Hi, we've made parts for other people's toys for years, and I want our first complete one: a jet-shaped toy quadcopter with a two-handed remote, for children from eight up who have never flown anything. Plan on 100,000 sets a year. Our own lines make whatever we don't buy in, and we want to sell spare packs and propellers, so a parent must be able to change either at home. The factory cost of aircraft, remote, pack and charger together should stay under 9 dollars.

The aircraft has to fit a tray 280 x 210 x 65 mm and weigh no more than 60 g ready to fly. It runs on a 3.7 V rechargeable lithium pack that charges from any USB port, takes about 10 W in hover and flies for 4.5 minutes. I want lift of at least 1.4 times its weight, so that a beginner can climb out of trouble, and it should hold its height when the child lets go of the controls. Fingers and curtains mustn't reach the blades from the side. On the table it should stand like a parked jet and roll when pushed. It's for dry rooms and still days, but count on hard landings of ten times its weight on one corner.

The remote takes ordinary AAA cells and needs a stop key. Both battery compartments must open only with a tool, and their screws must stay with the lids, because children lose them or swallow them. Each lid has to stand a 50 N pull, and the remote must keep its cells shut in after a fall of 850 mm. We'll have it tested to EN 71 and IEC 62115.

The designer's answer:

**What the brief fixes**

I size the flight for 54.4 g. Hover then needs 0.13 N from each of four rotors, and 1.4 times the weight is 76 g of lift. For strength I take 0.25 N up on each motor. A hard landing puts 0.0544 × 9.81 × 10 = 5.3 N on one wheel. The lids see 50 N.

**Decisions**

1. **Four ducts inside a jet's outline.** The rotors stand in a plus, 49.5 mm from the centre: behind the canopy, between the fins and one in each wing. Turned by 45° into an X, the front ducts would reach x = y = 51.6 mm, while the leading edge at x = 50 is only 36.5 mm out, so they would break through it. In the plus, neighbouring rotors are 70 mm apart. A 47 mm duct round a 42 mm propeller leaves 2.5 mm at the tips and guards them from the side. The wings alone would give their ducts a wall only about 5 mm high, so a 3 mm foam wall stands 15 mm high there, above and below the blades.

2. **A skin that fits in 60 g.** The wings cover about 14,900 mm² without the ducts. Two ABS skins of 0.8 mm would weigh 2 × 14,900 × 0.8 × 1.05/1000 = 25 g before nose, fins and ribs. With the rest of the aircraft at more than 35 g, that is over the limit. Moulded foam also takes knocks better.
   - I choose a 150 g/l foam and core it from below to 3 mm walls.
   - A 45 g/l bead foam, moulded solid, would bring the aircraft to about 46 g. Its beads are about as large as these walls, and larger than the 0.7 mm panel lines.
   - The finer foam costs about 7 g and the wing ducts' higher walls 1.4 g, so every flight sum uses 54.4 g.

3. **Lift without gears.** Brushless motors would each need a three-phase controller, and gears would add four wheel pairs and their bearings. The cost aim rules out both. I take bought 7 x 16 mm coreless brushed motors with the propeller pressed on the 1 mm shaft.
   - A propeller should lift 22 g with 0.9 mN m at 36,000 rpm.
   - Hover: 36,000 × √(13.6/22) = 28,300 rpm and 0.56 mN m, against 0.6 rated.
   - Full throttle at 3.7 V: about 35,000 rpm and 0.86 mN m, against a peak of 1.2. The four lift about 84 g.
   - Two motors and propellers of each hand cancel the torque. Speed differences steer, so there are no control surfaces.

4. **Holding the motors true.** Motors glued into foam would tilt and could not be replaced. A PP cross frame carries them.
   - Each can goes up into its pod against a 0.9 mm lip, which takes the thrust. Two barbs catch under its rim.
   - At the tray's side an arm sees 0.25 × 30.5 = 7.6 N mm. Its open channel alone, with I about 10 mm⁴, stays under 2 MPa. Ribs over the tray brace opposite arms.
   - Four posts pass through the foam to an ABS top plate. The plate's bosses stop on the posts, so the screws squeeze the foam by a set 0.3 mm.

5. **A pack that a parent can change.** The 802025 pack (300 mAh, 26.5 x 20 x 8 mm) lies under the board, 5 mm aft to help balance the long nose.
   - The door is the lower half of the bay. Three tabs reach 2.2 mm over a ledge, and one M2 screw closes it.
   - The screw's neck is 1.45 mm and its hole 1.7 mm. Its 2 mm thread is driven through once and can't fall back out.
   - A foam cushion squeezed from 3 to 2.2 mm holds the pack.
   - The socket hangs on 30 mm leads, so plug and socket come out into the hands.

6. **Height hold in the rotors' wash.** The flight board carries gyroscope, barometer and radio. A pad of dry open-cell foam shields the barometer from moving air. The translucent PP belly cover holds the pad, closes the arms and forms domes under the four lights.

7. **Standing like a parked jet.** Three 12 mm wheels give a track of 76 mm and a wheelbase of 122.5 mm. One ABS leg serves all three places. Its cross-shaped stem is glued into the foam. With 5.3 N sideways at the floor the stem sees 5.3 × 18/6.06 = 16 MPa.

8. **A remote that keeps its cells.** Two ABS shells, 2.1 mm thick, hold one board with two bought stick modules, six key switches and a slide switch. Three AAA cells lie side by side under a lid as thick as the shells, with two hooks and the same captive screw as the aircraft. The openings for slider and shoulder buttons run out to the seam, so neither shell needs a slide in its mould there.

**Leads**

- Motor leads are 0.6 mm over the insulation. They run in the arms, where ribs 1.15 mm apart pinch the pair.
- Their plugs carry 2 A against 1.55 A at full throttle. The battery's plug carries 9 A against 4 × 1.55 = 6.2 A.

**Making 100,000 sets**

- Body, fins, canopy and nozzles: foam moulded in shut moulds; canopy and nozzles are sprayed silver.
- Frame, belly cover, propellers and wheels: PP, injection moulded. A blade in the frame's mould reaches down each pod and forms the barbs' tops.
- Top plate, door, legs, shells, cell lid, sticks and keys: ABS, injection moulded.
- Boards: FR4, four layers in the aircraft and two in the remote.
- Cushion and barometer pad: die cut.
- Bought: motors, pack, charger and its type C adapter, stick modules, switches, plugs, contacts, axles, screws and inserts.

**Assembly**

1. Glue fins, canopy and nozzles to the body.
2. Solder the leads of the battery's socket to the board. Snap the motors into the frame, screw in the board and plug in the motors' leads.
3. Fit insert, power button and pad to the belly cover, pass the battery's socket through its window and screw it on.
4. Put the frame in from below, lay on the top plate and drive four screws.
5. Press on the propellers, each by its pips, while backing each motor from below.
6. Pin the wheels into their legs and glue the legs in.
7. Connect the pack, hook in the door and drive its screw.
8. In the remote's lower shell, set the insert and contacts, then the board. Add sticks and keys, close the shells, and fit cells and lid.

**Service**

A propeller pulls off upward against the pod's lip. For a new motor, its propeller, the door, the pack and the belly cover come off; the frame stays in the foam.

**Check against the brief**

- Tray 280 x 210 x 65 mm: met, 253.5 x 190 x 56 mm.
- 60 g: to be weighed. The estimate of 54.4 g leaves only 5.6 g.
- 3.7 V: met. About 10 W: slightly missed by estimate, 3.7 × 3.0 A = 11.1 W. The wing ducts' higher walls take 0.4 W of it. I ask the buyer whether 11.1 W is acceptable if the flight time holds.
- 4.5 minutes: to be tested. With 80% of the charge, 0.8 × 0.3/3.0 × 60 = 4.8 minutes.
- Lift of 1.4: to be tested. I expect 84/54.4 = 1.54 at 3.7 V and about 1.41 near the end of the charge. Above 77/1.4 = 55 g the aircraft needs stronger motors or less foam.
- Height hold: to be tested.
- Blades guarded from the side: to be tested with a finger and a curtain. The duct walls stand round the tips, but the ducts are open above and below. In the wings the walls reach 10 mm further in all than the wing's own 5 mm, which adds up to 2 × π × 50 × 3 × 10 × 0.15/1000 = 1.4 g of foam. Grilles would be too heavy for the lift near the end of the charge, so box and instructions warn of the open ducts. That hazard stays open: I ask the buyer and the test house whether a warning is enough. If not, it takes grilles and more lift.
- Stands and rolls: met. The weight lies near the rotors' centre, between axles 37.5 mm behind and 85 mm ahead of it, and the frame clears the floor by 9 mm.
- Hard landing: to be tested. By calculation the leg's stem stands it: 16 MPa, doubled for its sharp root, against about 40 for ABS. The doubts are its glued foam socket and, when a wing tip hits first, the narrow foam beside the wing's duct. Both must be worked out with the foam's strength before release, and enlarged if they fail.
- Packs changed at home: met. Propellers: to be tested, as a parent must pull them off and press them on without a tool. The clockwise and anticlockwise ones are easily confused, so each blade and the foam beside its duct carry moulded pips for the hand: one for clockwise, two for anticlockwise.
- Charging from any USB port: met with the type C adapter in the set, at 0.3 A of a USB 2.0 port's 0.5 A. The charger has a type A plug, which alone would miss the type C ports. The adapter's price counts into the 9 dollars. The door must be unscrewed for each charge.
- AAA cells: met, with a bay 50 mm long for cells of at most 44.5 mm.
- Stop key: met, but it works by radio; there is no separate stop circuit. The flight controller therefore lands the aircraft and stops its rotors by itself when the remote's signal fails. I start with a delay of 1 s; the right one has to be tested.
- Lids opened by tool, screws captive: met.
- 50 N pull: to be tested. I expect the aircraft's door to bow about 0.6 mm.
- Fall of 850 mm: to be tested. The lid's hooks may draw back 0.9 of their 1.3 mm, and the plastic may whiten at the screw. Hooks that slip out must be lengthened.
- EN 71 and IEC 62115: to be tested.
- 100,000 sets a year: to be tested. Moulding, die cutting and bought parts suit it, but cavities and cycle times are still to be planned.
- 9 dollars: not costed; bought parts, moulding and assembly must be priced first. Brushed motors, direct drive and one leg for three places serve it.

design.py (build123d, millimetres) builds the pieces and their assembly, and ends with product, the parts list, where each made piece names the folder of its shop programs. Its other words: bodies: what moves as one, the first standing still; joins: how the copies of a body hold; joints: a tree, each at 0 in the pose drawn; followers: pushed along until they touch; cables: drawn only; order: each copy with the way it comes from, and how far; show: about six seconds of the product at work; beside: lies by the product; yearly: how many are made in a year; spec: the ratings, loads, sizes and flows of such a product; turn: leaves its place by turning; drives: what moves each axis; balances: it walks, flies, swims or balances. Part 1 of 3:

FILE: design.py
"""Jet-shaped foam toy quadcopter with its remote. x points to the nose, y to the left wing; the origin lies on the floor under the rotor cross."""
import functools
import math

from build123d import *


# Rotor cross
ARM = 49.5
ROTORS = {"nose": (0, 75, -1), "left": (90, 15, 1), "tail": (180, 122, -1), "right": (270, 74, 1)}  # bearing of the arm, angle of the blades, hand (1: anticlockwise from above)
DUCT_D, DUCT_WAIST_Z = 47, 32
WING_DUCT_H = 15  # height of the wing ducts' walls; the wing alone would give about 5
DRAFT = 1

# Foam body
CHORD_Z, WING_T, WING_EDGE_R = 31, 5, 1.5
ROOT_Y, DIHEDRAL = 38, 4.5
PLANFORM = [(99, 8, 0), (78, 33, 5), (50, 36.5, 3), (11, 95, 5), (-26, 95, 6), (-45, 41, 1), (-63, 61.5, 3), (-86, 61.5, 3), (-81.5, 14, 0)]  # x, y, corner radius
CROWN = [(-95, 0.2), (-75, 1.4), (-45, 3.9), (-15, 4.8), (15, 4.8), (45, 4.3), (75, 2.2), (105, 0.2)]  # x, height of the back over the wing
CROWN_SHAPE = [(0, 1), (10, 1), (18, 0.87), (25, 0.56), (32, 0.19), (40, 0.01), (50, 0), (65, 0), (80, 0), (100, 0)]  # y, share of that height
BELLY = [(-80, 17, 8), (-66, 24, 14), (-48, 28, 16.5), (-25, 37, 18), (0, 40, 18), (25, 38, 18), (45, 33, 17), (62, 24, 13), (80, 13, 8)]  # x, half width, depth
BELLY_SHAPE = [(0, 1), (0.3, 0.98), (0.5, 0.85), (0.7, 0.55), (0.87, 0.25), (1, 0)]  # share of the width, share of the depth
NOSE_ROOT_X, NOSE_RISE = 70, 1.6
NOSE = [(0, 4), (10, 8.4), (22, 10.3), (38, 10.6), (54, 9.7), (68, 8.2), (78, 6.7), (85, 4.8), (88.8, 2.4), (90, 0)]  # length from the root, radius
RADOME_SEAM = 73
CANOPY_X, CANOPY_L, CANOPY_W = 107, 53, 16.5
CANOPY_SEAT_Z, CANOPY_SILL, CANOPY_DOME, CANOPY_GAP = 36, 3.5, 6, 0.5
CANOPY_FRAME, CANOPY_FRAME_DEPTH = (57, 18.8), 0.6  # a step round the canopy: length and width
NOSE_LINES = [[(135, y), (149, y)] for y in (2, -2)]
NACELLE_Y = 11
NACELLE = [(-85, 7.4, 9.4, 6), (-81, 8.3, 9.8, 8), (-74, 8.8, 8.8, 12), (-62, 8.4, 6, 13)]  # x, half width, height over and depth under the chord
NOZZLE_Z, NOZZLE_L, NOZZLE_D, NOZZLE_END_D, NOZZLE_FLUTES = 33.8, 8.5, 12.5, 11.5, 10
NOZZLE_PEG_D, NOZZLE_PEG_L = 6, 5
FIN_Y, FIN_T, FIN_SEAT_Z = 30.5, 5, 35.5
FIN = [(-67, 35.5, 0), (-70.5, 56, 2), (-44, 56, 9), (-27, 39.5, 0), (-23.5, 35.5, 0)]  # x, z, corner radius
FIN_SEAMS = [[(-61.5, 57), (-61.5, 50), (-58, 38)], [(-49.5, 57), (-49.5, 50), (-43, 38)], [(-26, 41.5), (-30, 38)]]
FIN_TENON, FIN_TENON_DEPTH = (-61, -31), 1.5
PLINTH, PLINTH_W = (-69.5, -21.5), 8
BLISTER_AT, BLISTER_D, BLISTER_Z = (33, 31.5), 15, 13
SPONSON, SPONSON_Y, SPONSON_W = (-43.5, -20), 38, 13
SPONSON_CORE_X, SPONSON_CORE_D = -28.2, 5.9  # cored from below like the body
SEAM_W, SEAM_DEPTH = 0.7, 0.5
PANEL_LINES = [
    [(-40.5, 39), (-24.5, 83), (-20, 90.5), (-2, 90.5), (1, 86), (4, 84), (12, 84), (16.5, 78), (14.5, 74)],
    [(-37, 45), (-33.5, 52), (-28, 52.5), (-29, 41)],
    [(-31, 55), (-23, 76), (-17, 80), (-10, 88.5)],
    [(-20.5, 68.5), (-14, 79), (-4, 87)],
    [(-22.5, 82), (-18, 82)], [(-21, 85), (-15.5, 85)], [(-19.5, 88), (-13, 88)],
    [(47, 31), (38, 28), (28, 44.5), (34.5, 52.5), (45.5, 36), (48.5, 33), (47, 31)],
    [(40.5, 32.5), (35, 40.5)],
    [(23.5, 65), (26, 65), (31.5, 56.5)],
    [(62, 22), (70, 23), (74, 17.5), (79, 17.5), (82, 21.5), (85, 21.5), (89.5, 16)],
    [(72.5, 13.5), (80.5, 15), (83, 13), (91.5, 12.5)],
    [(-79, 24), (-82, 58), (-67, 58)],
    [(-76, 37.5), (-54, 37.5), (-67, 58)],
    [(-71.5, 50.5), (-66.5, 42.5)],
]
FOAM_WALL, HOLLOW_DRAFT = 3, 0.7
COCKPIT_FLOOR_Z, CANOPY_LEDGE, POST_PAD = 26.5, 1.7, (10, 8)
DECK_MARKS = [[(-1.5, -4), (-1.5, 3.5), (6.5, 3.5), (6.5, -5.5), (-9, -5.5)]]

# Top plate
PLATE_L, PLATE_W, PLATE_R, PLATE_Z, PLATE_T = 48, 25, 2.5, 37.8, 1.2
WINDOW_L, WINDOW_W, WINDOW_R = 31, 15, 2.5
POST_PITCH, POST_D, POST_TOP = (42, 20), 3, 36.8
PLATE_BOSS_D, SCREW_SEAT_D = 4.8, 3
SCREW_D, SCREW_L, PILOT_D, CLEAR_D = 1.4, 4, 1.1, 1.7

# Cross frame
WALL = 0.9
TRAY_L, TRAY_W, TRAY_R, TRAY_TOP, SEAM_Z = 45.4, 38, 4, 31, 23
ARM_W, ARM_H, CRANK, CRANK_DROP = 5.2, 3.5, (29.5, 35), 4.5
CRANK_LEAN = math.degrees(math.atan((CRANK[1] - CRANK[0]) / CRANK_DROP))
POD_D, POD_TOP, POD_MOUTH_D, POD_GRIP = 9, 29.6, 4.6, 0.08
PRONG_R, PRONG_W, PRONG_TOP, PRONG_FOOT = (3.7, 5.1), 3.2, 23.5, 9
BARB, BARB_PLAY, BARB_LEAD, BARB_BEARING = 0.6, 0.2, 2.2, 45  # two prongs catch under the whole width of the motor's rim
SPINE_T, SPINE_TOP, SPINE_KNEE, NOTCH_TOP = 1.1, 34.4, 20, 32.6  # the gussets at the arms' roots run on over the tray
HOOD_Y, HOOD_Z = 21.5, 26.5  # at the two side arms the channel is higher, where the leads come down from their plug
LEAD_GRIPS, LEAD_GRIP_GAP = (27, 39), 1.15  # two pairs of ribs pinch the leads in each channel
BOSS_D = 3.4
COVER_SCREWS = [(18.8, 14.6), (18.8, -14.6), (-18.8, 14.6), (-18.8, -14.6)]
FOAM_PLAY, FOAM_SQUEEZE = 0.15, 0.3

# Flight board, parts downward
BOARD_L, BOARD_W, BOARD_T, BOARD_BACK_Z = 32, 34, 0.8, 27.5
BOARD_FACE_Z = BOARD_BACK_Z - BOARD_T
BOARD_TABS = (38, 8)  # length over the tabs that carry the nose and tail sockets, and their width
BOARD_SCREWS = [(10.6, 13.8), (-10.6, -13.8)]
BOARD_PEGS, PEG_D, PEG_HOLE_D = [(-11.5, 13.6), (11.5, -15.2)], 1.4, 1.7
MOTOR_SOCKET_R = {"nose": 16.2, "left": 14.2, "tail": 16.2, "right": 14.2}
LIGHTS = [(sx * 13.8, sy * 15.4) for sx in (1, -1) for sy in (1, -1)]  # at the corners, outside the battery bay
ANTENNA_AT = (14.6, -11.5)
SWITCH_AT, SWITCH_H, SWITCH_TRAVEL, BUTTON_GAP = (-7, 14.6), 2.5, 0.2, 0.5
BAROMETER_AT, PAD_W, PAD_R, PAD_T, FENCE_H = (-7.5, -6), 5, 0.8, 4, 1.5
SUPPLY_AT, SUPPLY_PITCH, SUPPLY_HOLE_D = (13.5, 9.3), 2, 1  # where the leads of the battery's socket are soldered

# Belly cover, battery bay and door
COVER_T = 0.8
STRIP_END = 41
BAY_L, BAY_W, BAY_WALL, BAY_RIM_Z = 43.2, 21.2, 0.9, 17.5
DOOR_Z, DOOR_T, DOOR_SWING = 12, 1.1, 12  # the door's inner face; it swings so far about its tabs, and then comes off
DOOR_RIBS, DOOR_RIB_H = (-11, 1, 9.6, 17.4), 1.5
LEDGE_L, LEDGE_T, LEDGE_LEAN, POCKET_W, POCKET_PITCH, DOOR_PLAY = 2.4, 1.3, 3.5, 6.2, 7.2, 0.3
LEDGE_X = LEDGE_L - BAY_L / 2
DOOR_SCREW_AT = (21.7, 0)
LAMP_DOME_D, LAMP_DOME_Z = 4.8, 17
BUTTON_D, BUTTON_FLANGE_D, BUTTON_FLANGE_T, BUTTON_Z, BUTTON_GUIDE_Z = 3, 4.6, 0.9, 11, 13.8
BUTTON_SEAT_Z = BOARD_FACE_Z - SWITCH_H - BUTTON_GAP - BUTTON_FLANGE_T
BATTERY, BATTERY_X = (26.5, 20, 8), -5  # cell 802025 with its protection board
BATTERY_Z = SEAM_Z - COVER_T - BATTERY[2]
PARTITION_X, PARTITION_GAP = 9.5, (-7.5, -2)  # the room for the pack is 28 long; its leads pass through the gap
CUSHION = (10, 14, 3)
COVER_VENTS = [(-14.5, 0, 4.6, 18), (-7.5, 3.7, 6.2, 10.6), (2.6, 0, 10.8, 18), (14.6, -2.8, 6, 12.4)]  # x, y, length, width
DOOR_VENT_D, DOOR_VENT_PITCH = 1.6, 6

# The captive screw of battery door and cell cover, M2, and its insert
CAPTIVE_D, CAPTIVE_L, CAPTIVE_THREAD_L, CAPTIVE_NECK_D = 2, 10, 3.5, 1.45
CAPTIVE_HOLE_D, CAPTIVE_HOLE_L, CAPTIVE_CLEAR_D = 1.7, 1.3, 2.4  # the thread is driven once through the narrow hole, and then cannot fall back
CAPTIVE_BOSS_D, CAPTIVE_BOSS_H = 4.6, BAY_RIM_Z - DOOR_Z + DOOR_T
INSERT_D, INSERT_L, INSERT_HOLE_D = 3, 3, 2.95  # the insert's body; its knurls, 3.3 across, melt 0.35 into the hole and are left out
INSERT_BOSS_D, INSERT_SHOULDER, INSERT_MOUTH_D = 6, 0.8, 3.6

# Motors and propellers
MOTOR_Z = POD_TOP - WALL
PROP_D, PROP_PITCH, PROP_Z = 42, 22, 33.2
HUB_D, HUB_H, HUB_BORE = 4.2, 6, 0.96
BLADE = [(1.2, 1.4, 1.3), (3.5, 1.8, 1.15), (5.5, 2.5, 1.05), (7, 3, 1), (9.5, 3.6, 0.95), (12, 3.9, 0.9), (14.5, 3.8, 0.9), (17, 3.4, 0.9), (19, 2.6, 0.85),
         (20, 1.9, 0.85), (20.7, 1.05, 0.75), (PROP_D / 2, 0.35, 0.4)]  # radius, half chord in plan, thickness, so that PP fills it
AEROFOIL = [(-1, 0), (-0.7, 0.65), (0.2, 1), (0.8, 0.75), (1, 0)]  # from the trailing to the leading edge: share of the half chord, share of the thickness over the edge's
BLADE_EDGE_T, BLADE_CAMBER, BLADE_ROOT_SLOPE = 0.25, 0.06, 0.65  # camber as a share of the chord
HAND_PIPS = {-1: (0,), 1: (-0.5, 0.5)}  # one pip for clockwise, two for anticlockwise: their places as shares of the pitch
BLADE_PIP_R, BLADE_PIP_PITCH, BLADE_PIP_D, BLADE_PIP_Z = 11.5, 3, 1, (0.2, 1.05)  # from inside the blade to a little over its upper skin
BODY_PIPS, BODY_PIP_PITCH, BODY_PIP_D = {"nose": (60, 28), "left": (4, 80), "tail": (-28.5, 20.5), "right": (4, -80)}, 3.6, 1.6  # beside the ducts

# Landing gear
WHEELS = {"nose": (85, 0), "left": (-37.5, SPONSON_Y), "right": (-37.5, -SPONSON_Y)}  # under the nose and the wing roots
WHEEL_D, WHEEL_W, AXLE_D, AXLE_L = 12, 2.8, 1.5, 6
AXLE_SEAT_D = AXLE_D - 0.03  # the axle's knurls bite into it
LEG_SEAT_Z, LEG_L, FORK_GAP, CHEEK_T = 18, 8, 3.4, 1.4
LEG_STEM, LEG_RIB = (6, 1.6, 8), (1.3, 5)

# Remote, in its own frame: x to the pilot's right, y away from the pilot, z = 0 at the seam
REMOTE_AT, REMOTE_YAW, REMOTE_PITCH = (109, 94.5, 23.2), -61, 14  # it rests on its grips and its front edge
SHELL_WALL = 2.1
REMOTE_OUTLINE = [(0, -24.5, 6.5), (14, -26, 6.5), (25.5, -31.5, 6.5), (34.5, -41, 6), (42.5, -49.5, 6.5), (52.5, -53, 7), (63.5, -45, 6.5), (69.5, -27.5, 5), (70, -7, 6),
                  (67.5, 12, 8), (61.5, 28.5, 8), (50.5, 40.5, 8), (35, 43.5, 9), (17, 42, 11), (0, 41.5, 12)]  # x, y at the seam; how far the wall leans in up to the crest
CREST_Z, CREST_SLOPE = 23.4, 13.8
FACE_Z, FACE_R, FACE_EDGE_R = 18.2, 350, 0.9
KEEL = [(0, 0), (-5.5, 0.9), (-10.5, 3.2), (-15, 7.8)]  # z, step in from the seam
KEEL_Z = KEEL[-1][0]
GRIP_AT, GRIP_W, GRIP_L, GRIP_Z, GRIP_DEPTH = (50.5, -22), 15, 25.5, -6, 22.6
LIP_T, LIP_H = 1, 1
STICK_AT, STICK_PIVOT_Z, STICK_SWING = (38.3, 20.5), 9, 25
CORNER_STEP = [(STICK_AT[0], 22), (75, 11.5), (75, 45), (STICK_AT[0], 45)]  # the face lies a little lower outside each turret
TURRET = [(19.7, 11), (17.2, 19.2), (11.8, 24.2)]  # radius, z
TURRET_MOUTH_D, DOME_R, DOME_SKIRT, DOME_WALL = 21, 16.4, 66, 1.2
NECK_D, CAP_D, CAP_Z, CAP_T, CAP_PEG_D = 6, 15.5, 31, 3, 3.4
CAP_PIPS, CAP_PIP_R, CAP_PIP_D = 12, 3.9, 0.9
CEMENT_PLAY, SOCKET_PLAY, CRUSH = 0.14, 0.2, 0.09  # on the diameter: cemented peg, loose sockets, crush ribs
LARGE_AT, LARGE_D, LARGE_TOP = (24, -4), 10.5, 19.6
SMALL_AT, SMALL_D, SMALL_TOP = (12, 7.8), 6.5, 19.4
KEY_FLANGE_T, KEY_PLAY, KEY_LIFT, KEY_TRAVEL, COLLAR_Z = 1.2, 0.3, 0.5, 0.25, 13
KEY_FOOT_Z = COLLAR_Z - KEY_LIFT - KEY_FLANGE_T
LAMP_D, LABEL_AT, LABEL, RECESS_DEPTH = 3.2, (0, -7.3), (13.5, 5.5), 0.5
SLIDER, SLIDER_Y, SLIDER_RIBS, SLIDER_FLANGE = (12, 7, 6), -25.3, 6, (20, 1.1, 2.3)  # flange: width, thickness, its face from the slider's back
SLIDER_SOCKET = 3.4
SHOULDER_AT, SHOULDER_TURN, SHOULDER, SHOULDER_R = (41.5, 43.1), 11, (20, 2.2, 6.5), 34
SHOULDER_REACH, SHOULDER_Z, SHOULDER_WALL, SHOULDER_KEYS = 6.4, 0.15, 1.3, 15.7
SHOULDER_PAD, SHOULDER_GAP, SHOULDER_STOP, STOP_POST = 0.25, 0.15, 0.65, (2, 3.5, -1)  # pad on its back, gap to the switch, travel to the post; the post's width, length and front
SHELL_SCREWS = [(14.5, 30.5), (-14.5, 30.5), (50.5, -30), (-50.5, -30)]
REMOTE_SCREW_D, REMOTE_SCREW_L, REMOTE_PILOT_D, REMOTE_CLEAR_D = 2.2, 6.5, 1.75, 2.6
REMOTE_BOSS_D, WELL_D, BOSS_Z = 4.6, 4.8, 5
PANEL_Z, PANEL_T = 0.8, 1.2  # the remote's board
PANEL = [(32, -17.4, 2), (54, 4, 3), (53, 33.6, 2), (34, 37.3, 2), (21, 33, 1), (21, 26.5, 1.5)]  # x, y, corner radius
PANEL_TOP = PANEL_Z + PANEL_T
PANEL_SCREWS, PANEL_RESTS = [(35, 3), (-35, 3)], [(49.5, 26), (-49.5, 26), (0, 3.5), (29.5, 31), (-29.5, 31), (29, -14.5), (-29, -14.5)]
PANEL_PEG, PANEL_PEG_Y, PANEL_PEG_HOLE_D = (1.1, 2.35), -12.8, 2.5  # a flat peg behind each side switch sets the board along the button's push, and has play across it
POWER_SWITCH_Y, REMOTE_ANTENNA_AT = -15.3, (3.1, 21)
CELL_D, CELL_L, CELL_PITCH, CELL_Y, CELL_Z = 10.3, 44.3, 11, 7, -9.55  # IEC LR03 (AAA)
CELL_BAY_L, CELL_BAY_Y, CELL_BAY_TOP, CELL_BAY_WALL = 50, (-9.8, 26.3), -4.1, 1.4
CONTACT_T, CONTACT_W, CONTACT_H, CONTACT_NIB = 0.4, 9, 10.7, 0.9
CELL_COVER_T, CELL_COVER_L, CELL_COVER_FRONT, CELL_COVER_SCREW = SHELL_WALL, CELL_BAY_L + 3.6, CELL_BAY_Y[1] - 0.5, (0, -14.2)  # as thick as the shells: it holds the cells in a fall
CELL_COVER_Z, CELL_COVER_SWING = KEEL_Z - CELL_COVER_T, 10
HOOK_X, HOOK_Z, HOOK_L, HOOK_LEG_T, TAB_W = (6, -6), KEEL_Z + SHELL_WALL + 0.1, 1.8, 1.4, 6
CELL_SOCKET_AT = (23, -14.4)

# USB charger
CHARGER, CHARGER_AT = (28, 16, 8), (61, 159)
USB_PLUG = (12, 12, 4.5)  # USB type A
ADAPTER, ADAPTER_AT = (18, 15, 8), (22, 146)
USB_C_PLUG = (6.6, 8.3, 2.4)

UP, DOWN = (Align.CENTER, Align.CENTER, Align.MIN), (Align.CENTER, Align.CENTER, Align.MAX)


def lean(height, angle=DRAFT):
    """How far a drafted wall moves over that height."""
    return height * math.tan(math.radians(angle))


def polar(radius, bearing, across=0):
    a = math.radians(bearing)
    return (radius * math.cos(a) - across * math.sin(a), radius * math.sin(a) + across * math.cos(a))


def rounded_outline(corners):
    """A face through corners (u, v, radius)."""
    with BuildSketch() as outline:
        with BuildLine():
            Polyline([c[:2] for c in corners], close=True)
        make_face()
        for u, v, radius in corners:
            if radius:
                fillet(outline.vertices().sort_by_distance((u, v, 0))[0], radius)
    return outline.sketch


def seam_lines(lines, width=SEAM_W):
    """Strips of that width along open polylines."""
    with BuildSketch() as strips:
        for line in lines:
            for a, b in zip(line, line[1:]):
                SlotCenterPoint(((a[0] + b[0]) / 2, (a[1] + b[1]) / 2), b, width)
    return strips.sketch


def drafted_block(length, width, radius, z0, z1, at=(0, 0), angle=DRAFT):
    """A block with round corners that has its full size at z0 and narrows toward z1."""
    with BuildPart() as block:
        with BuildSketch(Plane.XY.offset(z0)):
            with Locations(at):
                RectangleRounded(length, width, radius)
        extrude(amount=z1 - z0, taper=angle)
    return block.part


def drafted_pin(d, z0, z1, places=((0, 0),), angle=DRAFT):
    """Round pins of diameter d at z0 that narrow toward z1."""
    with BuildPart() as pins:
        with BuildSketch(Plane.XY.offset(z0)):
            with Locations(*places):
                Circle(d / 2)
        extrude(amount=z1 - z0, taper=angle)
    return pins.part


def both_sides(x, y):
    return [(x, y), (x, -y)]


def hand_pips(hand, at, pitch):
    """Places of the pips for a propeller's hand, in a row along x."""
    return [(at[0] + pitch * share, at[1]) for share in HAND_PIPS[hand]]


def body_pips():
    """The pips beside all four ducts."""
    with BuildSketch() as pips:
        with Locations(*[place for name, at in BODY_PIPS.items() for place in hand_pips(ROTORS[name][2], at, BODY_PIP_PITCH)]):
            Circle(BODY_PIP_D / 2)
    return pips.sketch


POSTS = [(sx * POST_PITCH[0] / 2, sy * POST_PITCH[1] / 2) for sx in (1, -1) for sy in (1, -1)]
ROTOR_AT = {name: polar(ARM, bearing) for name, (bearing, _, _) in ROTORS.items()}
MOTOR_SOCKET_AT = {name: polar(MOTOR_SOCKET_R[name], bearing) for name, (bearing, _, _) in ROTORS.items()}


# ---------------------------------------------------------------- foam pieces
def chord_z(y):
    return CHORD_Z + lean(max(abs(y) - ROOT_Y, 0), DIHEDRAL)


@functools.cache
def wing_blank(under=WING_T / 2):
    """The wing with its dihedral and the crowned back, before it is cut to its outline. under: how far it reaches below the chord."""
    across = [(-y, share) for y, share in CROWN_SHAPE[:0:-1]] + CROWN_SHAPE
    spans = [y for y, _ in across]
    with BuildPart() as blank:
        for x, crown in CROWN:
            upper = [(y, chord_z(y) + WING_T / 2 + crown * share) for y, share in across]
            lower = [(y, chord_z(y) - under) for y in spans]
            with BuildSketch(Plane.YZ.offset(x)):
                with BuildLine():
                    add([Edge.make_spline([Vector(p) for p in side], parameters=spans) for side in (upper, lower)])
                    Line(upper[0], lower[0])
                    Line(upper[-1], lower[-1])
                make_face()
        loft()
    return blank.part


def planform():
    return rounded_outline(PLANFORM + [(x, -y, r) for x, y, r in PLANFORM[::-1]])


def wing():
    """Wings, strakes and tailplanes."""
    with BuildPart() as part:
        add(wing_blank())
        extrude(planform(), amount=2 * CHORD_Z, dir=(0, 0, 1), mode=Mode.INTERSECT)
        skins = part.faces().sort_by(SortBy.AREA)[-2:]
        fillet([e for skin in skins for e in skin.edges() if abs(e.center().Y) > 1], WING_EDGE_R)
    return part.part


def engraving(sketch, skin, depth=SEAM_DEPTH):
    """What a sketch takes out of the upper side of a shape."""
    with BuildPart() as part:
        extrude(Pos(0, 0, CHORD_Z) * sketch, amount=14, dir=(0, 0, 1))
        add(Pos(0, 0, -depth) * skin, mode=Mode.SUBTRACT)
    return part.part


def belly():
    shape = [(-u, v) for u, v in BELLY_SHAPE[:0:-1]] + BELLY_SHAPE
    with BuildPart() as part:
        for x, half, depth in BELLY:
            with BuildSketch(Plane.YZ.offset(x)):
                with BuildLine():
                    add(Edge.make_spline([Vector(u * half, CHORD_Z - v * depth) for u, v in shape], parameters=[u for u, _ in shape]))
                    Line((-half, CHORD_Z), (half, CHORD_Z))
                make_face()
        loft()
    return part.part


def nose():
    axis = Plane(origin=(NOSE_ROOT_X, 0, CHORD_Z), x_dir=(1, 0, lean(1, NOSE_RISE)), z_dir=(0, -1, 0))
    with BuildPart() as part:
        with BuildSketch(axis):
            with BuildLine():
                side = Spline([(s, -r) for s, r in NOSE])
                Polyline(NOSE[-1], (0, 0), (0, -NOSE[0][1]))
            make_face()
            with Locations(side.intersect(Axis((RADOME_SEAM, 0, 0), (0, 1, 0)))[0]):
                Rectangle(SEAM_W, SEAM_W, rotation=45, mode=Mode.SUBTRACT)
        revolve(axis=Axis(axis.origin, axis.x_dir))
    return part.part


def engraved_nose():
    """With the step round the canopy, and two lines that run on from it over the radome."""
    plain = nose()
    with BuildSketch() as frame:
        with Locations((CANOPY_X, 0)):
            Ellipse(CANOPY_FRAME[0] / 2, CANOPY_FRAME[1] / 2)
    with BuildPart() as step:
        add(engraving(frame.sketch, plain, CANOPY_FRAME_DEPTH))
        split(bisect_by=Plane.XY.offset(CANOPY_SEAT_Z))
    with BuildPart() as part:
        add(plain)
        add(step.part, mode=Mode.SUBTRACT)
        add(engraving(seam_lines(NOSE_LINES), plain), mode=Mode.SUBTRACT)
    return part.part


def nacelle(y):
    with BuildPart() as part:
        for x, half, over, under in NACELLE:
            with BuildSketch(Plane.YZ.offset(x)):
                with BuildLine():
                    EllipticalCenterArc((y, CHORD_Z), half, over, start_angle=0, arc_size=180)
                    EllipticalCenterArc((y, CHORD_Z), half, under, start_angle=180, arc_size=180)
                make_face()
        loft()
    return part.part


def blister(at):
    with BuildPart() as part:
        with BuildSketch(Plane.XZ):
            radius, top = BLISTER_D / 2, CHORD_Z + WING_T / 2 - 0.1
            add(rounded_outline([(0, top, 0), (0, BLISTER_Z, 0), (radius - 0.8, BLISTER_Z, radius - 1.5), (radius, top, 0)]))
        revolve(axis=Axis.Z)
    return part.part.moved(Location(at))


def duct():
    """The bore opens both ways from its waist."""
    radius, reach = DUCT_D / 2, 25
    with BuildPart() as part:
        with BuildSketch(Plane.XZ):
            Polygon((0, DUCT_WAIST_Z - reach), (radius + lean(reach), DUCT_WAIST_Z - reach), (radius, DUCT_WAIST_Z),
                    (radius + lean(reach), DUCT_WAIST_Z + reach), (0, DUCT_WAIST_Z + reach), align=None)
        revolve(axis=Axis.Z)
    return part.part


def tenon(play=0):
    """The fin's tenon, and with play its slot."""
    return drafted_block(FIN_TENON[1] - FIN_TENON[0] + 2 * play, FIN_T - 1 + 2 * play, 0.5, FIN_SEAT_Z + 10 * play, FIN_SEAT_Z - FIN_TENON_DEPTH - play, (sum(FIN_TENON) / 2, 0))


def nozzle_place(side):
    """The nozzle's z points aft."""
    return Location((NACELLE[0][0], side * NACELLE_Y, NOZZLE_Z), (0, -90, 0))


def nozzle_socket():
    return drafted_pin(NOZZLE_PEG_D + 0.1, 0, -NOZZLE_PEG_L - 0.5)


def hollows(thinner=0.0):
    """What is cored out from below. It leaves the upper skin, a rim, the ducts' walls, and pads for the posts."""
    wall, under = FOAM_WALL - thinner, BLISTER_Z - 1
    pad = lambda length, width, at, z: drafted_block(length - 2 * thinner, width - 2 * thinner, 1, z + thinner, z + 12, at, -2)
    with BuildPart() as part:
        with BuildSketch(Plane.XY.offset(under)):
            add(offset(planform(), -wall, kind=Kind.INTERSECTION, mode=Mode.PRIVATE))
            with PolarLocations(ARM, 4):
                Circle(DUCT_D / 2 + wall + 0.3, mode=Mode.SUBTRACT)
            with Locations((ARM + 2 * DUCT_D / 3, 0)):  # roots of nose and nacelles
                Rectangle(DUCT_D, 2 * (NOSE[2][1] + wall), mode=Mode.SUBTRACT)
            with Locations((-ARM - 2 * DUCT_D / 3, 0)):
                Rectangle(DUCT_D, 2 * (NACELLE_Y + NACELLE[1][1] + wall), mode=Mode.SUBTRACT)
        extrude(amount=PLATE_Z - under, taper=HOLLOW_DRAFT)
        add(Pos(0, 0, -wall) * wing_blank(CHORD_Z), mode=Mode.INTERSECT)
        add(pad(PLATE_L + 6, PLATE_W + 4, (0, 0), PLATE_Z - FOAM_WALL), mode=Mode.SUBTRACT)
        add([pad(*POST_PAD, (x + math.copysign(1, x), y), TRAY_TOP - FOAM_SQUEEZE) for x, y in POSTS], mode=Mode.SUBTRACT)
    return part.part


def cockpit(thinner=0.0):
    """The hollow under the canopy, with a floor over the nose leg."""
    wall = FOAM_WALL - thinner
    with BuildPart() as part:
        for z, inset in ((COCKPIT_FLOOR_Z - thinner, FOAM_WALL + 0.3), (COCKPIT_FLOOR_Z + 3, CANOPY_LEDGE + 0.2), (CANOPY_SEAT_Z + 1, CANOPY_LEDGE)):
            with BuildSketch(Plane.XY.offset(z)):
                with Locations((CANOPY_X, 0)):
                    Ellipse(CANOPY_L / 2 - inset + thinner, CANOPY_W / 2 - inset + thinner)
        loft(ruled=True)
        add(drafted_block(LEG_STEM[0] + 2 * wall, CANOPY_W, 1, LEG_SEAT_Z, LEG_SEAT_Z + LEG_STEM[2] + 0.5 + wall, WHEELS["nose"]), mode=Mode.SUBTRACT)
    return part.part


def leg_stem(play=0.0):
    """The cross-shaped stem of a gear leg, and with play its socket."""
    foot, top = LEG_SEAT_Z - 5 * play, LEG_SEAT_Z + LEG_STEM[2] + 3 * play
    return drafted_block(LEG_STEM[0] + play, LEG_STEM[1] + play, 0.4, foot, top, angle=0.5) + drafted_block(LEG_RIB[0] + play, LEG_RIB[1] + play, 0.4, foot, top, angle=0.5)


def make_body():
    under = DOOR_Z - 2
    with BuildPart() as body:
        add(wing())
        add(belly())
        add(hollows(), mode=Mode.SUBTRACT)
        add([engraved_nose(), nacelle(NACELLE_Y), nacelle(-NACELLE_Y), *(blister(at) for at in both_sides(*BLISTER_AT))])
        with Locations(*both_sides(sum(SPONSON) / 2, SPONSON_Y)):
            add(drafted_block(SPONSON[1] - SPONSON[0], SPONSON_W, 2, CHORD_Z + 0.9, LEG_SEAT_Z, angle=2))
        add(drafted_pin(SPONSON_CORE_D, LEG_SEAT_Z, CHORD_Z - 0.7, both_sides(SPONSON_CORE_X, SPONSON_Y)), mode=Mode.SUBTRACT)
        with Locations(*both_sides(sum(PLINTH) / 2, FIN_Y)):
            add(drafted_block(PLINTH[1] - PLINTH[0] + 2, PLINTH_W + 2, 4, CHORD_Z + 1, FIN_SEAT_Z, angle=15))
        add(drafted_block(LEG_L + 6, LEG_RIB[1] + 6, 4, CHORD_Z - 4, LEG_SEAT_Z, WHEELS["nose"], 2))
        add([drafted_pin(DUCT_D + 2 * FOAM_WALL, DUCT_WAIST_Z, DUCT_WAIST_Z + way * WING_DUCT_H / 2, both_sides(0, ARM)) for way in (1, -1)])  # the wing ducts' walls, bored next
        with PolarLocations(ARM, 4):
            add(duct(), mode=Mode.SUBTRACT)

        # seats from above: canopy, fins, top plate
        with BuildSketch(Plane.XY.offset(CANOPY_SEAT_Z)):
            with Locations((CANOPY_X, 0)):
                Ellipse(CANOPY_L / 2 + 0.1, CANOPY_W / 2 + 0.1)
        with BuildSketch(Plane.XY.offset(CANOPY_SEAT_Z + 10)):
            with Locations((CANOPY_X, 0)):
                Ellipse(CANOPY_L / 2 + 2 * CANOPY_GAP, CANOPY_W / 2 + 2 * CANOPY_GAP)
        loft(mode=Mode.SUBTRACT)
        add(cockpit(), mode=Mode.SUBTRACT)
        with Locations(*both_sides(0, FIN_Y)):
            add(tenon(0.08), mode=Mode.SUBTRACT)
            add(drafted_block(FIN[-1][0] - FIN[0][0] + 0.6, FIN_T + 0.4, 0.5, FIN_SEAT_Z, FIN_SEAT_Z + 4, ((FIN[-1][0] + FIN[0][0]) / 2, 0), -3), mode=Mode.SUBTRACT)
        with BuildSketch(Plane.XY.offset(PLATE_Z)):
            RectangleRounded(PLATE_L + 0.5, PLATE_W + 0.5, PLATE_R + 0.25)
            RectangleRounded(WINDOW_L - 0.5, WINDOW_W - 0.5, WINDOW_R - 0.25, mode=Mode.SUBTRACT)
        extrude(amount=3, mode=Mode.SUBTRACT)
        add(drafted_pin(PLATE_BOSS_D + 0.4, PLATE_Z + 1, POST_TOP - 0.2, POSTS), mode=Mode.SUBTRACT)
        add(drafted_pin(POST_D + 0.4, TRAY_TOP - 1, PLATE_Z, POSTS), mode=Mode.SUBTRACT)

        # seats from below: frame, whose screws squeeze the pads, arms and gear legs
        grow = 2 * (FOAM_PLAY + lean(SEAM_Z - under))
        add(drafted_block(TRAY_L + grow, TRAY_W + grow, TRAY_R + grow / 2, under, TRAY_TOP - FOAM_SQUEEZE - 0.1), mode=Mode.SUBTRACT)
        with PolarLocations(0, 4):
            add(drafted_block(16, ARM_W + 1.2, 0.5, under, NOTCH_TOP, (CRANK[0] - 6, 0)), mode=Mode.SUBTRACT)
        with Locations(*WHEELS.values()):
            add(leg_stem(0.15), mode=Mode.SUBTRACT)
        with Locations(nozzle_place(1), nozzle_place(-1)):
            add(nozzle_socket(), mode=Mode.SUBTRACT)

        left = engraving(seam_lines(PANEL_LINES), wing_blank())
        add([left, left.mirror(Plane.XZ), engraving(seam_lines(DECK_MARKS), wing_blank()), engraving(body_pips(), wing_blank())], mode=Mode.SUBTRACT)
    return body.part


def make_fin():
    """Drawn in its place along x and z, about y = 0."""
    with BuildPart() as fin:
        with BuildSketch(Plane.XZ):
            add(rounded_outline(FIN))
        extrude(amount=FIN_T / 2, both=True)
        flanks = fin.faces().filter_by(Axis.Y)
        fillet([e for flank in flanks for e in flank.edges() if e.center().Z > FIN_SEAT_Z + 0.1], 1)
        add(tenon())
        for side in (1, -1):
            with BuildSketch(Plane.XZ.offset(side * (FIN_T / 2 - SEAM_DEPTH))):
                add(seam_lines(FIN_SEAMS))
            extrude(amount=side, mode=Mode.SUBTRACT)
        with BuildSketch(Plane.XZ):  # the seams run on over the edge
            add(seam_lines([[start, tuple(Vector(start) + (Vector(then) - Vector(start)).normalized() * 1.5)] for start, then, *_ in FIN_SEAMS]))
        extrude(amount=FIN_T, both=True, mode=Mode.SUBTRACT)
    return fin.part


def canopy_form(wall=0.0):
    """The canopy's outside, or with a wall the room in it."""
    half, dome = CANOPY_W / 2 - wall, CANOPY_DOME - 1.1 * wall
    with BuildPart() as form:
        with BuildSketch(Plane.YZ):
            with BuildLine():
                Polyline((0, CANOPY_SILL + dome), (0, 0), (half, 0), (half - lean(CANOPY_SILL), CANOPY_SILL))
                EllipticalCenterArc((0, CANOPY_SILL), half - lean(CANOPY_SILL), dome, start_angle=0, arc_size=90)
            make_face()
        revolve(axis=Axis.Z)
        scale(by=((CANOPY_L / 2 - 2.5 * wall) / half, 1, 1), about=(0, 0, 0))
    return form.part


def make_canopy():
    with BuildPart() as canopy:
        add(canopy_form())
        add(canopy_form(FOAM_WALL), mode=Mode.SUBTRACT)  # cored like the body
    return canopy.part


def make_nozzle():
    with BuildPart() as nozzle:
        Cone(NOZZLE_D / 2, NOZZLE_END_D / 2, NOZZLE_L, align=UP)
        fillet(nozzle.edges().group_by(Axis.Z)[-1], 0.8)
        with PolarLocations(NOZZLE_D / 2 + 0.7, NOZZLE_FLUTES):
            with Locations(Location((0, 0, -1), (0, -4, 0))):
                Cylinder(1.3, NOZZLE_L + 2, align=UP, mode=Mode.SUBTRACT)
        add(drafted_pin(NOZZLE_END_D - 6, NOZZLE_L, NOZZLE_L - 2, angle=10), mode=Mode.SUBTRACT)  # the mouth
        add(drafted_pin(NOZZLE_PEG_D, 0, -NOZZLE_PEG_L))
        chamfer(nozzle.edges().group_by(Axis.Z)[0], 0.5)
    return nozzle.part


# ---------------------------------------------------------------- frame, covers, propellers, gear
def arm_profile(low, high, r0, r1):
    """A band that follows the crank of an arm, low to high over the arm's underside, in the plane of radius and height."""
    under = [(r0, SEAM_Z), (CRANK[0], SEAM_Z), (CRANK[1], SEAM_Z - CRANK_DROP), (r1, SEAM_Z - CRANK_DROP)]
    shift = lambda rise: [(r + (0.35 * rise if 0 < k < 3 else 0), z + rise) for k, (r, z) in enumerate(under)]
    return shift(low) + shift(high)[::-1]


def arm_bar(width, low, high, r0, r1, angle=0.7):
    with BuildPart() as bar:
        with BuildSketch(Plane.XZ):
            with BuildLine():
                Polyline(arm_profile(low, high, r0, r1), close=True)
            make_face()
        extrude(amount=width, both=True)
        add(drafted_block(3 * ARM, width, 0.5, SEAM_Z - CRANK_DROP + low, SEAM_Z + high, angle=angle), mode=Mode.INTERSECT)
    return bar.part


def tray_room(skin=WALL):
    return drafted_block(TRAY_L - 2 * skin, TRAY_W - 2 * skin, TRAY_R - skin, SEAM_Z, TRAY_TOP - skin)


def pod():
    """Sleeve and prongs round one motor, which is pushed up past the barbs against the lip."""
    foot = SEAM_Z - CRANK_DROP
    with BuildPart() as part:
        add(drafted_pin(POD_D + 0.2, foot, POD_TOP, angle=0.8))
        fillet(part.edges().group_by(Axis.Z)[-1], 0.6)
        for end in (PRONG_TOP, PRONG_FOOT):
            with BuildSketch(Plane.XY.offset(foot)):
                with PolarLocations(sum(PRONG_R) / 2, 4, 45):
                    RectangleRounded(PRONG_R[1] - PRONG_R[0], PRONG_W, 0.4)
            extrude(amount=end - foot, taper=DRAFT)
        with BuildSketch(Plane.XY.offset(foot)):  # stock for the two barbs
            with PolarLocations(PRONG_R[0] - 0.2, 2, BARB_BEARING):
                Rectangle(1.8, PRONG_W)
        extrude(amount=barb_z() - BARB_LEAD - 0.5 - foot, taper=DRAFT)
    return part.part


def barb_z():
    return MOTOR_Z - CORELESS_MOTOR_L - BARB_PLAY


def barb_window():
    """The room over the barbs, which opens through the pod's top for the blade that moulds them."""
    with BuildPart() as room:
        add(drafted_pin(CORELESS_MOTOR_D - POD_GRIP / 2, barb_z(), POD_TOP + 1, angle=-0.55))
        with Locations(Rot(Z=BARB_BEARING)):
            add(drafted_block(POD_D, PRONG_W - 0.3, 0.2, barb_z(), POD_TOP + 1, angle=-2.1), mode=Mode.INTERSECT)
    return room.part


def motor_seat():
    """The drafted bore grips the can under the lip, two prongs spring against its rear end, and their barbs have a lead-in."""
    land, foot, tip = (CORELESS_MOTOR_D - POD_GRIP) / 2, SEAM_Z - CRANK_DROP, CORELESS_MOTOR_D / 2 - BARB
    with BuildPart() as seat:
        add(drafted_pin(2 * land, MOTOR_Z, foot, angle=-0.55))
        add(drafted_pin(POD_MOUTH_D, MOTOR_Z, POD_TOP, angle=0))
        add(barb_window())
        with BuildSketch(Plane.XZ):
            Polygon((0, barb_z()), (0, barb_z() - 0.5 - BARB_LEAD), (PRONG_R[0] + 0.2, barb_z() - 0.5 - BARB_LEAD), (tip, barb_z() - 0.5), (tip, barb_z()), align=None)
        revolve(axis=Axis.Z)
    return seat.part


def spine():
    """A rib over the tray that braces two opposite arms against each other."""
    foot = SEAM_Z + ARM_H - WALL / 2
    with BuildPart() as rib:
        with BuildSketch(Plane.XZ):
            Polygon((-CRANK[0] - 0.5, foot), (CRANK[0] + 0.5, foot), (SPINE_KNEE, SPINE_TOP), (-SPINE_KNEE, SPINE_TOP), align=None)
        extrude(amount=SPINE_T, both=True)
        add(drafted_block(2 * ARM, SPINE_T, 0.2, foot, SPINE_TOP, angle=0.6), mode=Mode.INTERSECT)
    return rib.part


def hood(skin=0.0):
    """The high part of the side arms' channels, or with a skin the roof over it."""
    return drafted_block(ARM_W - 2 * WALL - 0.15 + 2 * skin, 2 * (HOOD_Y + skin), 0.3 + skin / 2, SEAM_Z, HOOD_Z + skin, angle=0.7)


def lead_grip(radius):
    """Two ribs in an arm's channel, with a lead-in from below."""
    under, gap, wall = SEAM_Z - (CRANK_DROP if radius > CRANK[1] else 0), LEAD_GRIP_GAP / 2, ARM_W / 2 - WALL / 2
    with BuildPart() as ribs:
        with BuildSketch(Plane.YZ.offset(radius)):
            Polygon((gap, under + ARM_H - WALL / 2), (gap, under + 0.7), (gap + 0.5, under + 0.1), (wall, under + 0.1), (wall, under + ARM_H - WALL / 2), align=None)
            mirror(about=Plane.YZ)
        extrude(amount=WALL / 2, both=True)
    return ribs.part


def make_cross_frame():
    with BuildPart() as frame:
        add(drafted_block(TRAY_L, TRAY_W, TRAY_R, SEAM_Z, TRAY_TOP))
        with PolarLocations(0, 4):
            add(arm_bar(ARM_W, 0, ARM_H, TRAY_W / 4, ARM))
        with PolarLocations(ARM, 4):
            add(pod())
        with PolarLocations(0, 2, 0, 180):
            add(spine())
        add(hood(WALL))
        add([tray_room(), hood()], mode=Mode.SUBTRACT)
        with PolarLocations(0, 4):  # channels for the motor leads
            add(arm_bar(ARM_W - 2 * WALL + 0.05, -1, ARM_H - WALL, TRAY_W / 4, ARM - POD_D / 2 - 0.1), mode=Mode.SUBTRACT)
            add([lead_grip(radius) for radius in LEAD_GRIPS])
        with PolarLocations(ARM, 4):
            add(motor_seat(), mode=Mode.SUBTRACT)

        roof = TRAY_TOP - WALL
        add(drafted_pin(POST_D, TRAY_TOP, POST_TOP, POSTS, 0.8))
        add(drafted_pin(BOSS_D, roof, SEAM_Z, COVER_SCREWS))
        add(drafted_pin(BOSS_D, roof, BOARD_BACK_Z, BOARD_SCREWS))
        add(drafted_pin(BOSS_D - 0.8, roof, BOARD_BACK_Z, BOARD_PEGS))
        add(drafted_pin(2, roof, BOARD_BACK_Z, MOTOR_SOCKET_AT.values()))  # posts back the board behind the motors' sockets
        add(drafted_pin(PEG_D, BOARD_BACK_Z, BOARD_FACE_Z - 0.8, BOARD_PEGS, 3))
        with BuildSketch(Plane.XY.offset(roof)):  # ribs tie the cover's bosses to the walls
            for x, y in COVER_SCREWS:
                with Locations((x + math.copysign(2, x), y)):
                    Rectangle(2.2, WALL + 0.2)
        extrude(amount=SEAM_Z + 1.5 - roof, taper=DRAFT)
        with BuildSketch(Plane.XY.offset(roof)):  # a rib backs the board behind the power switch
            with Locations((SWITCH_AT[0], TRAY_W / 2 - WALL / 2)):
                Rectangle(WALL + 0.2, TRAY_W / 2 - SWITCH_AT[1] + 1, align=(Align.CENTER, Align.MAX))
        extrude(amount=BOARD_BACK_Z - roof, taper=DRAFT)
        with BuildSketch(Plane.XY.offset(roof)):  # windows save weight
            with GridLocations(20, 13.8, 2, 2):
                RectangleRounded(16.5, 10.3, 2)
            with GridLocations(8, 30.6, 2, 2):
                RectangleRounded(4.5, 3.6, 1)
        extrude(amount=WALL, mode=Mode.SUBTRACT)
        add(drafted_pin(PILOT_D, POST_TOP, POST_TOP - SCREW_L, POSTS, 0.7), mode=Mode.SUBTRACT)
        add(drafted_pin(PILOT_D, SEAM_Z, SEAM_Z + SCREW_L, COVER_SCREWS, 0.7), mode=Mode.SUBTRACT)
        add(drafted_pin(PILOT_D, BOARD_BACK_Z, TRAY_TOP, BOARD_SCREWS, 0.7), mode=Mode.SUBTRACT)
    return frame.part


def make_top_plate():
    top = PLATE_Z + PLATE_T
    with BuildPart() as plate:
        with BuildSketch(Plane.XY.offset(PLATE_Z)):
            RectangleRounded(PLATE_L, PLATE_W, PLATE_R)
            RectangleRounded(WINDOW_L, WINDOW_W, WINDOW_R, mode=Mode.SUBTRACT)
        extrude(amount=PLATE_T)
        fillet(plate.edges().group_by(Axis.Z)[-1], 0.4)
        add(drafted_pin(PLATE_BOSS_D, PLATE_Z, POST_TOP, POSTS))
        with Locations(*[(x, y, top) for x, y in POSTS]):
            CounterBoreHole(CLEAR_D / 2, SCREW_SEAT_D / 2, PLATE_T)
    return plate.part


def behind_ledge(play=0.0):
    """All that lies behind the ledge's front, which leans forward toward the top and so leads the pack in."""
    with BuildPart() as room:
        with Locations(Location((LEDGE_X + play, 0, DOOR_Z), (0, LEDGE_LEAN, 0))):
            Box(BAY_W, 2 * BAY_W, 2 * SEAM_Z, align=(Align.MAX, Align.CENTER, Align.CENTER))
    return room.part


def ledge_pockets():
    """Three pockets for the door's tabs. They open upward for the blades that mould them."""
    with BuildPart() as pockets:
        with GridLocations(0, POCKET_PITCH, 1, 3):
            add(drafted_block(2 * LEDGE_L, POCKET_W, 0.2, DOOR_Z, SEAM_Z, (LEDGE_X, 0), -0.6))
        add(behind_ledge(), mode=Mode.INTERSECT)
    return pockets.part


def lamp_domes(wall=0.0):
    """A dome under each light, or with a wall the room in it."""
    with BuildPart() as domes:
        add(drafted_pin(LAMP_DOME_D - 2 * wall, SEAM_Z, LAMP_DOME_Z + wall, LIGHTS))
        fillet(domes.edges().group_by(Axis.Z)[0], LAMP_DOME_D / 2 - wall - 0.4)
    return domes.part


def insert_seat(at, face, top):
    """From a boss's face up to its top: a hole for the screw, the shoulder against which the screw draws the insert, and the insert's hole with a wider mouth."""
    screw, hole, mouth, floor = CAPTIVE_CLEAR_D / 2, INSERT_HOLE_D / 2, INSERT_MOUTH_D / 2, face + INSERT_SHOULDER
    with BuildPart() as seat:
        with BuildSketch(Plane.XZ):
            Polygon((0, face), (screw, face), (screw, floor), (hole, floor), (hole, floor + INSERT_L), (mouth, floor + INSERT_L + mouth - hole), (mouth, top), (0, top), align=None)
        revolve(axis=Axis.Z)
    return seat.part.moved(Location(at))


def captive_bore(at, face):
    """From a cover's outer face through its boss: the narrow hole round the screw's neck, and the room into which its thread backs."""
    return (drafted_pin(CAPTIVE_HOLE_D, face, face + CAPTIVE_HOLE_L, [at], 0)
            + drafted_pin(CAPTIVE_CLEAR_D + 0.1, face + CAPTIVE_BOSS_H, face + CAPTIVE_HOLE_L, [at], 0.6))

def make_belly_cover():
    """Translucent: closes tray and arms, and carries the lamp domes and the upper half of the battery bay."""
    ceiling, guide = SEAM_Z - COVER_T, (SWITCH_AT,)
    walls = lambda foot: drafted_block(BAY_L + 2 * BAY_WALL, BAY_W + 2 * BAY_WALL, 1.5, ceiling, foot, angle=0.6)
    with BuildPart() as cover:
        add(drafted_block(TRAY_L, TRAY_W, TRAY_R, SEAM_Z, ceiling))
        with PolarLocations(0, 4):
            add(arm_bar(ARM_W, -COVER_T, 0, TRAY_W / 4, STRIP_END, 0))
        with BuildSketch(Plane.XY.offset(SEAM_Z)):  # lugs that locate it inside the tray's walls
            with GridLocations(22, TRAY_W - 2 * WALL - COVER_T - 0.3, 2, 2):
                Rectangle(3, COVER_T)
            with GridLocations(TRAY_L - 2 * WALL - COVER_T - 0.3, 24, 2, 2):
                Rectangle(COVER_T, 1.5)
        extrude(amount=1, taper=3)
        with BuildSketch(Plane.XY.offset(SEAM_Z)):  # a fence, open at its corners, grips the barometer's pad
            with Locations(BAROMETER_AT):
                with PolarLocations((PAD_W + COVER_T) / 2 - 0.1, 4):
                    Rectangle(COVER_T, PAD_W - 2)
        extrude(amount=FENCE_H, taper=DRAFT)
        add(lamp_domes())
        add(lamp_domes(COVER_T), mode=Mode.SUBTRACT)

        add(walls(BAY_RIM_Z))
        add(drafted_pin(BUTTON_D + 2.5, ceiling, BUTTON_GUIDE_Z, guide, 0.6))  # the button's guide, tied to the bay's wall
        add(drafted_block(BUTTON_D, SWITCH_AT[1] - BAY_W / 2, 0.2, ceiling, BAY_RIM_Z, (SWITCH_AT[0], (SWITCH_AT[1] + BAY_W / 2) / 2), 0.6))
        add(drafted_block(BAY_L, BAY_W, 0.7, BAY_RIM_Z, ceiling, angle=0.6), mode=Mode.SUBTRACT)
        add(drafted_pin(BUTTON_D + 0.6, BUTTON_GUIDE_Z, SEAM_Z, guide, 0.5), mode=Mode.SUBTRACT)
        add(drafted_pin(BUTTON_FLANGE_D + 0.6, SEAM_Z, BUTTON_SEAT_Z, guide), mode=Mode.SUBTRACT)
        add(walls(DOOR_Z - LEDGE_T) & behind_ledge())  # four cheeks tie the door's ledge to the cover, and two of them stop the pack
        add(ledge_pockets(), mode=Mode.SUBTRACT)
        with BuildPart():  # the partition stops the pack in front; its edge is chamfered
            add(drafted_block(BAY_WALL, BAY_W + BAY_WALL, 0.1, ceiling, BAY_RIM_Z, (PARTITION_X + BAY_WALL / 2, 0), 0.6))
            with BuildSketch(Plane.XZ):
                Polygon((PARTITION_X, BAY_RIM_Z), (PARTITION_X + 0.4, BAY_RIM_Z), (PARTITION_X, BAY_RIM_Z + 1), align=None)
            extrude(amount=BAY_W, both=True, mode=Mode.SUBTRACT)
            add(drafted_block(3, PARTITION_GAP[1] - PARTITION_GAP[0], 0.1, BAY_RIM_Z, ceiling, (PARTITION_X, sum(PARTITION_GAP) / 2), 0.6), mode=Mode.SUBTRACT)
        add(drafted_pin(INSERT_BOSS_D, SEAM_Z, BAY_RIM_Z, [DOOR_SCREW_AT], 0.6))
        add(insert_seat(DOOR_SCREW_AT, BAY_RIM_Z, SEAM_Z), mode=Mode.SUBTRACT)

        with BuildSketch(Plane.XY.offset(ceiling)):
            with Locations((SUPPLY_AT[0] + 1, SUPPLY_AT[1] - 1.5)):  # the battery's socket is passed through here
                RectangleRounded(SOCKET[0] + 0.6, SOCKET[1] + 1.6, 0.5)
            with Locations(*COVER_SCREWS):
                Circle(CLEAR_D / 2)
            for x, y, length, width in COVER_VENTS:
                with Locations((x, y)):
                    RectangleRounded(length, width, 1.5)
        extrude(amount=COVER_T, mode=Mode.SUBTRACT)
    return cover.part


def make_battery_door():
    """The lower half of the bay. Its walls carry a pull to the screw's boss in front and to three tabs at the rear."""
    length, width, face = BAY_L + 2 * DOOR_T, BAY_W + 2 * DOOR_T, DOOR_Z - DOOR_T
    rear = LEDGE_X + DOOR_PLAY
    with BuildPart() as door:
        add(drafted_block(length, width, 1.6, DOOR_Z, BAY_RIM_Z, angle=0.6))
        add(drafted_block(BAY_L, BAY_W, 0.7, BAY_RIM_Z, DOOR_Z, angle=0.6), mode=Mode.SUBTRACT)
        add(drafted_block(length, width, 1.6, DOOR_Z, face))
        with BuildSketch(Plane.XY.offset(DOOR_Z)):  # cross ribs: the cushion lies between the first two, plug and socket between the last two
            with Locations(*[(x, 0) for x in DOOR_RIBS]):
                Rectangle(DOOR_T, BAY_W + DOOR_T)
            with Locations((rear, 0)):  # the rib that carries the tabs
                Rectangle(1.5 * DOOR_T, BAY_W + DOOR_T, align=(Align.MIN, Align.CENTER))
        extrude(amount=DOOR_RIB_H)
        split(bisect_by=Plane.YZ.offset(rear))
        add(behind_ledge(DOOR_PLAY), mode=Mode.SUBTRACT)
        with Locations((rear + 0.2, 0, DOOR_Z)):
            with GridLocations(0, POCKET_PITCH, 1, 3):
                Box(LEDGE_L + DOOR_PLAY, POCKET_W - 2 * DOOR_PLAY, DOOR_RIB_H, align=(Align.MAX, Align.CENTER, Align.MIN))
        with BuildSketch(Plane.XY.offset(DOOR_Z)):  # two ribs of the front wall end in lugs, which enter the bay and bring the screw over its insert
            with Locations(*both_sides(BAY_L / 2 - 0.4, POCKET_PITCH)):
                Rectangle(1.9, 1.3)
        extrude(amount=BAY_RIM_Z - DOOR_Z, taper=0.6)
        with BuildSketch(Plane.XY.offset(BAY_RIM_Z)):
            with Locations(*both_sides(BAY_L / 2 - 0.7, POCKET_PITCH)):
                Rectangle(1.1, 1.1)
        extrude(amount=1, taper=3)
        add([drafted_pin(CAPTIVE_BOSS_D, DOOR_Z, end, [DOOR_SCREW_AT], 0.6) for end in (BAY_RIM_Z, face)])
        add(captive_bore(DOOR_SCREW_AT, face), mode=Mode.SUBTRACT)
        with BuildSketch(Plane.XY.offset(DOOR_Z)):  # vents, too small for a fingernail
            with Locations((BATTERY_X, 0)):
                with GridLocations(DOOR_VENT_PITCH, BAY_W - 4, 4, 2):
                    Circle(DOOR_VENT_D / 2)
        extrude(amount=-DOOR_T, mode=Mode.SUBTRACT)
    return door.part


def make_battery_cushion():
    """Stuck on the door. Squeezed by a quarter, it holds the pack against the cover and takes up the spread of spare packs."""
    with BuildPart() as cushion:
        with BuildSketch():
            RectangleRounded(*CUSHION[:2], PAD_R)
        extrude(amount=CUSHION[2])
    return cushion.part


def make_power_button():
    """Its flange lies on the belly cover, with play under the switch."""
    with BuildPart() as button:
        add(drafted_pin(BUTTON_D, BUTTON_SEAT_Z, BUTTON_Z, angle=0.6))
        fillet(button.edges().group_by(Axis.Z)[0], 0.6)
        add(drafted_pin(BUTTON_FLANGE_D, BUTTON_SEAT_Z, BUTTON_SEAT_Z + BUTTON_FLANGE_T))
    return button.part


def blade_line(radius, half, hand, side=0, thickness=0):
    """Points across the blade at a radius: its cambered mean line, or with side 1 or -1 its upper or lower skin. The slope follows the pitch."""
    slope = min(PROP_PITCH / (2 * math.pi * radius), BLADE_ROOT_SLOPE)
    mean = lambda u: half * (slope * u + 2 * BLADE_CAMBER * (0.5 - u * u))
    return [Vector(radius, hand * u * half, mean(u) + side * (BLADE_EDGE_T + share * (thickness - BLADE_EDGE_T)) / 2) for u, share in AEROFOIL]


def blade(hand):
    """Lofted through aerofoil sections that each end in thin edges."""
    with BuildPart() as part:
        for radius, half, thickness in BLADE:
            upper, lower = ([(p.Y, p.Z) for p in blade_line(radius, half, hand, side, thickness)] for side in (1, -1))
            with BuildSketch(Plane.YZ.offset(radius)):
                with BuildLine():
                    add([Edge.make_spline([Vector(p) for p in skin], parameters=[u for u, _ in AEROFOIL]) for skin in (upper, lower)])
                    Line(upper[0], lower[0])
                    Line(upper[-1], lower[-1])
                make_face()
        loft()
    return part.part


def propeller(hand):
    """About the middle of its hub. hand 1 lifts when it turns anticlockwise."""
    with BuildPart() as prop:
        Cylinder(HUB_D / 2, HUB_H, rotation=(0, 0, 90))
        fillet(prop.edges().group_by(Axis.Z)[-1], 0.7)
        with Locations((0, 0, HUB_H / 2)):
            Cone(0.35, 0.6, 0.3, align=DOWN, mode=Mode.SUBTRACT)
        with PolarLocations(0, 2):
            add(blade(hand))
            add(drafted_pin(BLADE_PIP_D, *BLADE_PIP_Z, hand_pips(hand, (BLADE_PIP_R, 0), BLADE_PIP_PITCH)))
        with Locations((0, 0, MOTOR_Z + CORELESS_MOTOR_E - PROP_Z)):  # pressed on the motor's 1 mm shaft until that meets the floor of the bore
            Cylinder(HUB_BORE / 2, HUB_H, align=DOWN, mode=Mode.SUBTRACT)
        with Locations((0, 0, -HUB_H / 2)):
            Cone(HUB_BORE / 2 + 0.3, HUB_BORE / 2, 0.4, align=UP, mode=Mode.SUBTRACT)
    return prop.part


def make_propeller_cw():
    return propeller(-1)


def make_propeller_ccw():
    return propeller(1)


def make_gear_leg():
    """A fork with a stem that is glued into the foam; drawn over the floor."""
    axle, width = WHEEL_D / 2, FORK_GAP + 2 * CHEEK_T
    with BuildPart() as leg:
        with BuildSketch(Plane.XZ):
            add(rounded_outline([(-LEG_L / 2, LEG_SEAT_Z, 0), (-1.9, axle - 2.4, 1.7), (1.9, axle - 2.4, 1.7), (LEG_L / 2, LEG_SEAT_Z, 0)]))
        extrude(amount=width, both=True)
        add(drafted_block(2 * LEG_L, width + 0.2, 1, LEG_SEAT_Z, 0, angle=0.6), mode=Mode.INTERSECT)
        add(drafted_block(2 * LEG_L, FORK_GAP + 0.12, 0.4, 0, LEG_SEAT_Z - CHEEK_T, angle=0.6), mode=Mode.SUBTRACT)
        add(leg_stem())
        chamfer(leg.edges().group_by(Axis.Z)[-1], 0.25)
        with Locations(Location((0, 0, axle), (90, 0, 0))):
            Cylinder(AXLE_SEAT_D / 2, 2 * width, mode=Mode.SUBTRACT)
    return leg.part


def make_wheel():
    radius, half, bore = WHEEL_D / 2, WHEEL_W / 2, AXLE_D / 2 + 0.12
    side = [(bore, half, 0), (1.9, half, 0), (2.1, 0.5, 0), (radius - 1.4, 0.5, 0), (radius - 1.2, half, 0), (radius, half, 1)]
    with BuildPart() as wheel:
        with BuildSketch(Plane.XZ):
            add(rounded_outline(side + [(r, -z, c) for r, z, c in side[::-1]]))
        revolve(axis=Axis.Z)
    return wheel.part


def make_barometer_pad():
    """Dry open-cell foam, with no adhesive, that keeps the rotors' wash off the barometer. The belly cover holds it lightly against the board, and over the sensor it gives by a third."""
    with BuildPart() as pad:
        with BuildSketch():
            RectangleRounded(PAD_W, PAD_W, PAD_R)
        extrude(amount=PAD_T)
    return pad.part


def flight_board_outline():
    with BuildSketch() as outline:
        Rectangle(BOARD_L, BOARD_W)
        Rectangle(*BOARD_TABS)
        fillet(outline.vertices(), 1.2)
    return outline.sketch


def make_flight_board():
    """Its own z points down in the aircraft: the parts stand on z = BOARD_T."""
    with BuildPart() as board:
        with BuildSketch():
            add(flight_board_outline())
            with Locations(*[(x, -y) for x, y in BOARD_SCREWS]):
                Circle(CLEAR_D / 2, mode=Mode.SUBTRACT)
            with Locations(*[(x, -y) for x, y in BOARD_PEGS]):
                Circle(PEG_HOLE_D / 2, mode=Mode.SUBTRACT)
            with Locations((SUPPLY_AT[0], -SUPPLY_AT[1])):
                with GridLocations(SUPPLY_PITCH, 0, 2, 1):
                    Circle(SUPPLY_HOLE_D / 2, mode=Mode.SUBTRACT)
        extrude(amount=BOARD_T)
    return board.part


# ---------------------------------------------------------------- bought parts of the aircraft
CORELESS_MOTOR_D = 7  # can diameter
CORELESS_MOTOR_L = 16  # can length, without the front bearing's nose
CORELESS_MOTOR_SHAFT = 1.0  # shaft diameter
CORELESS_MOTOR_E = 5  # shaft length from the front face
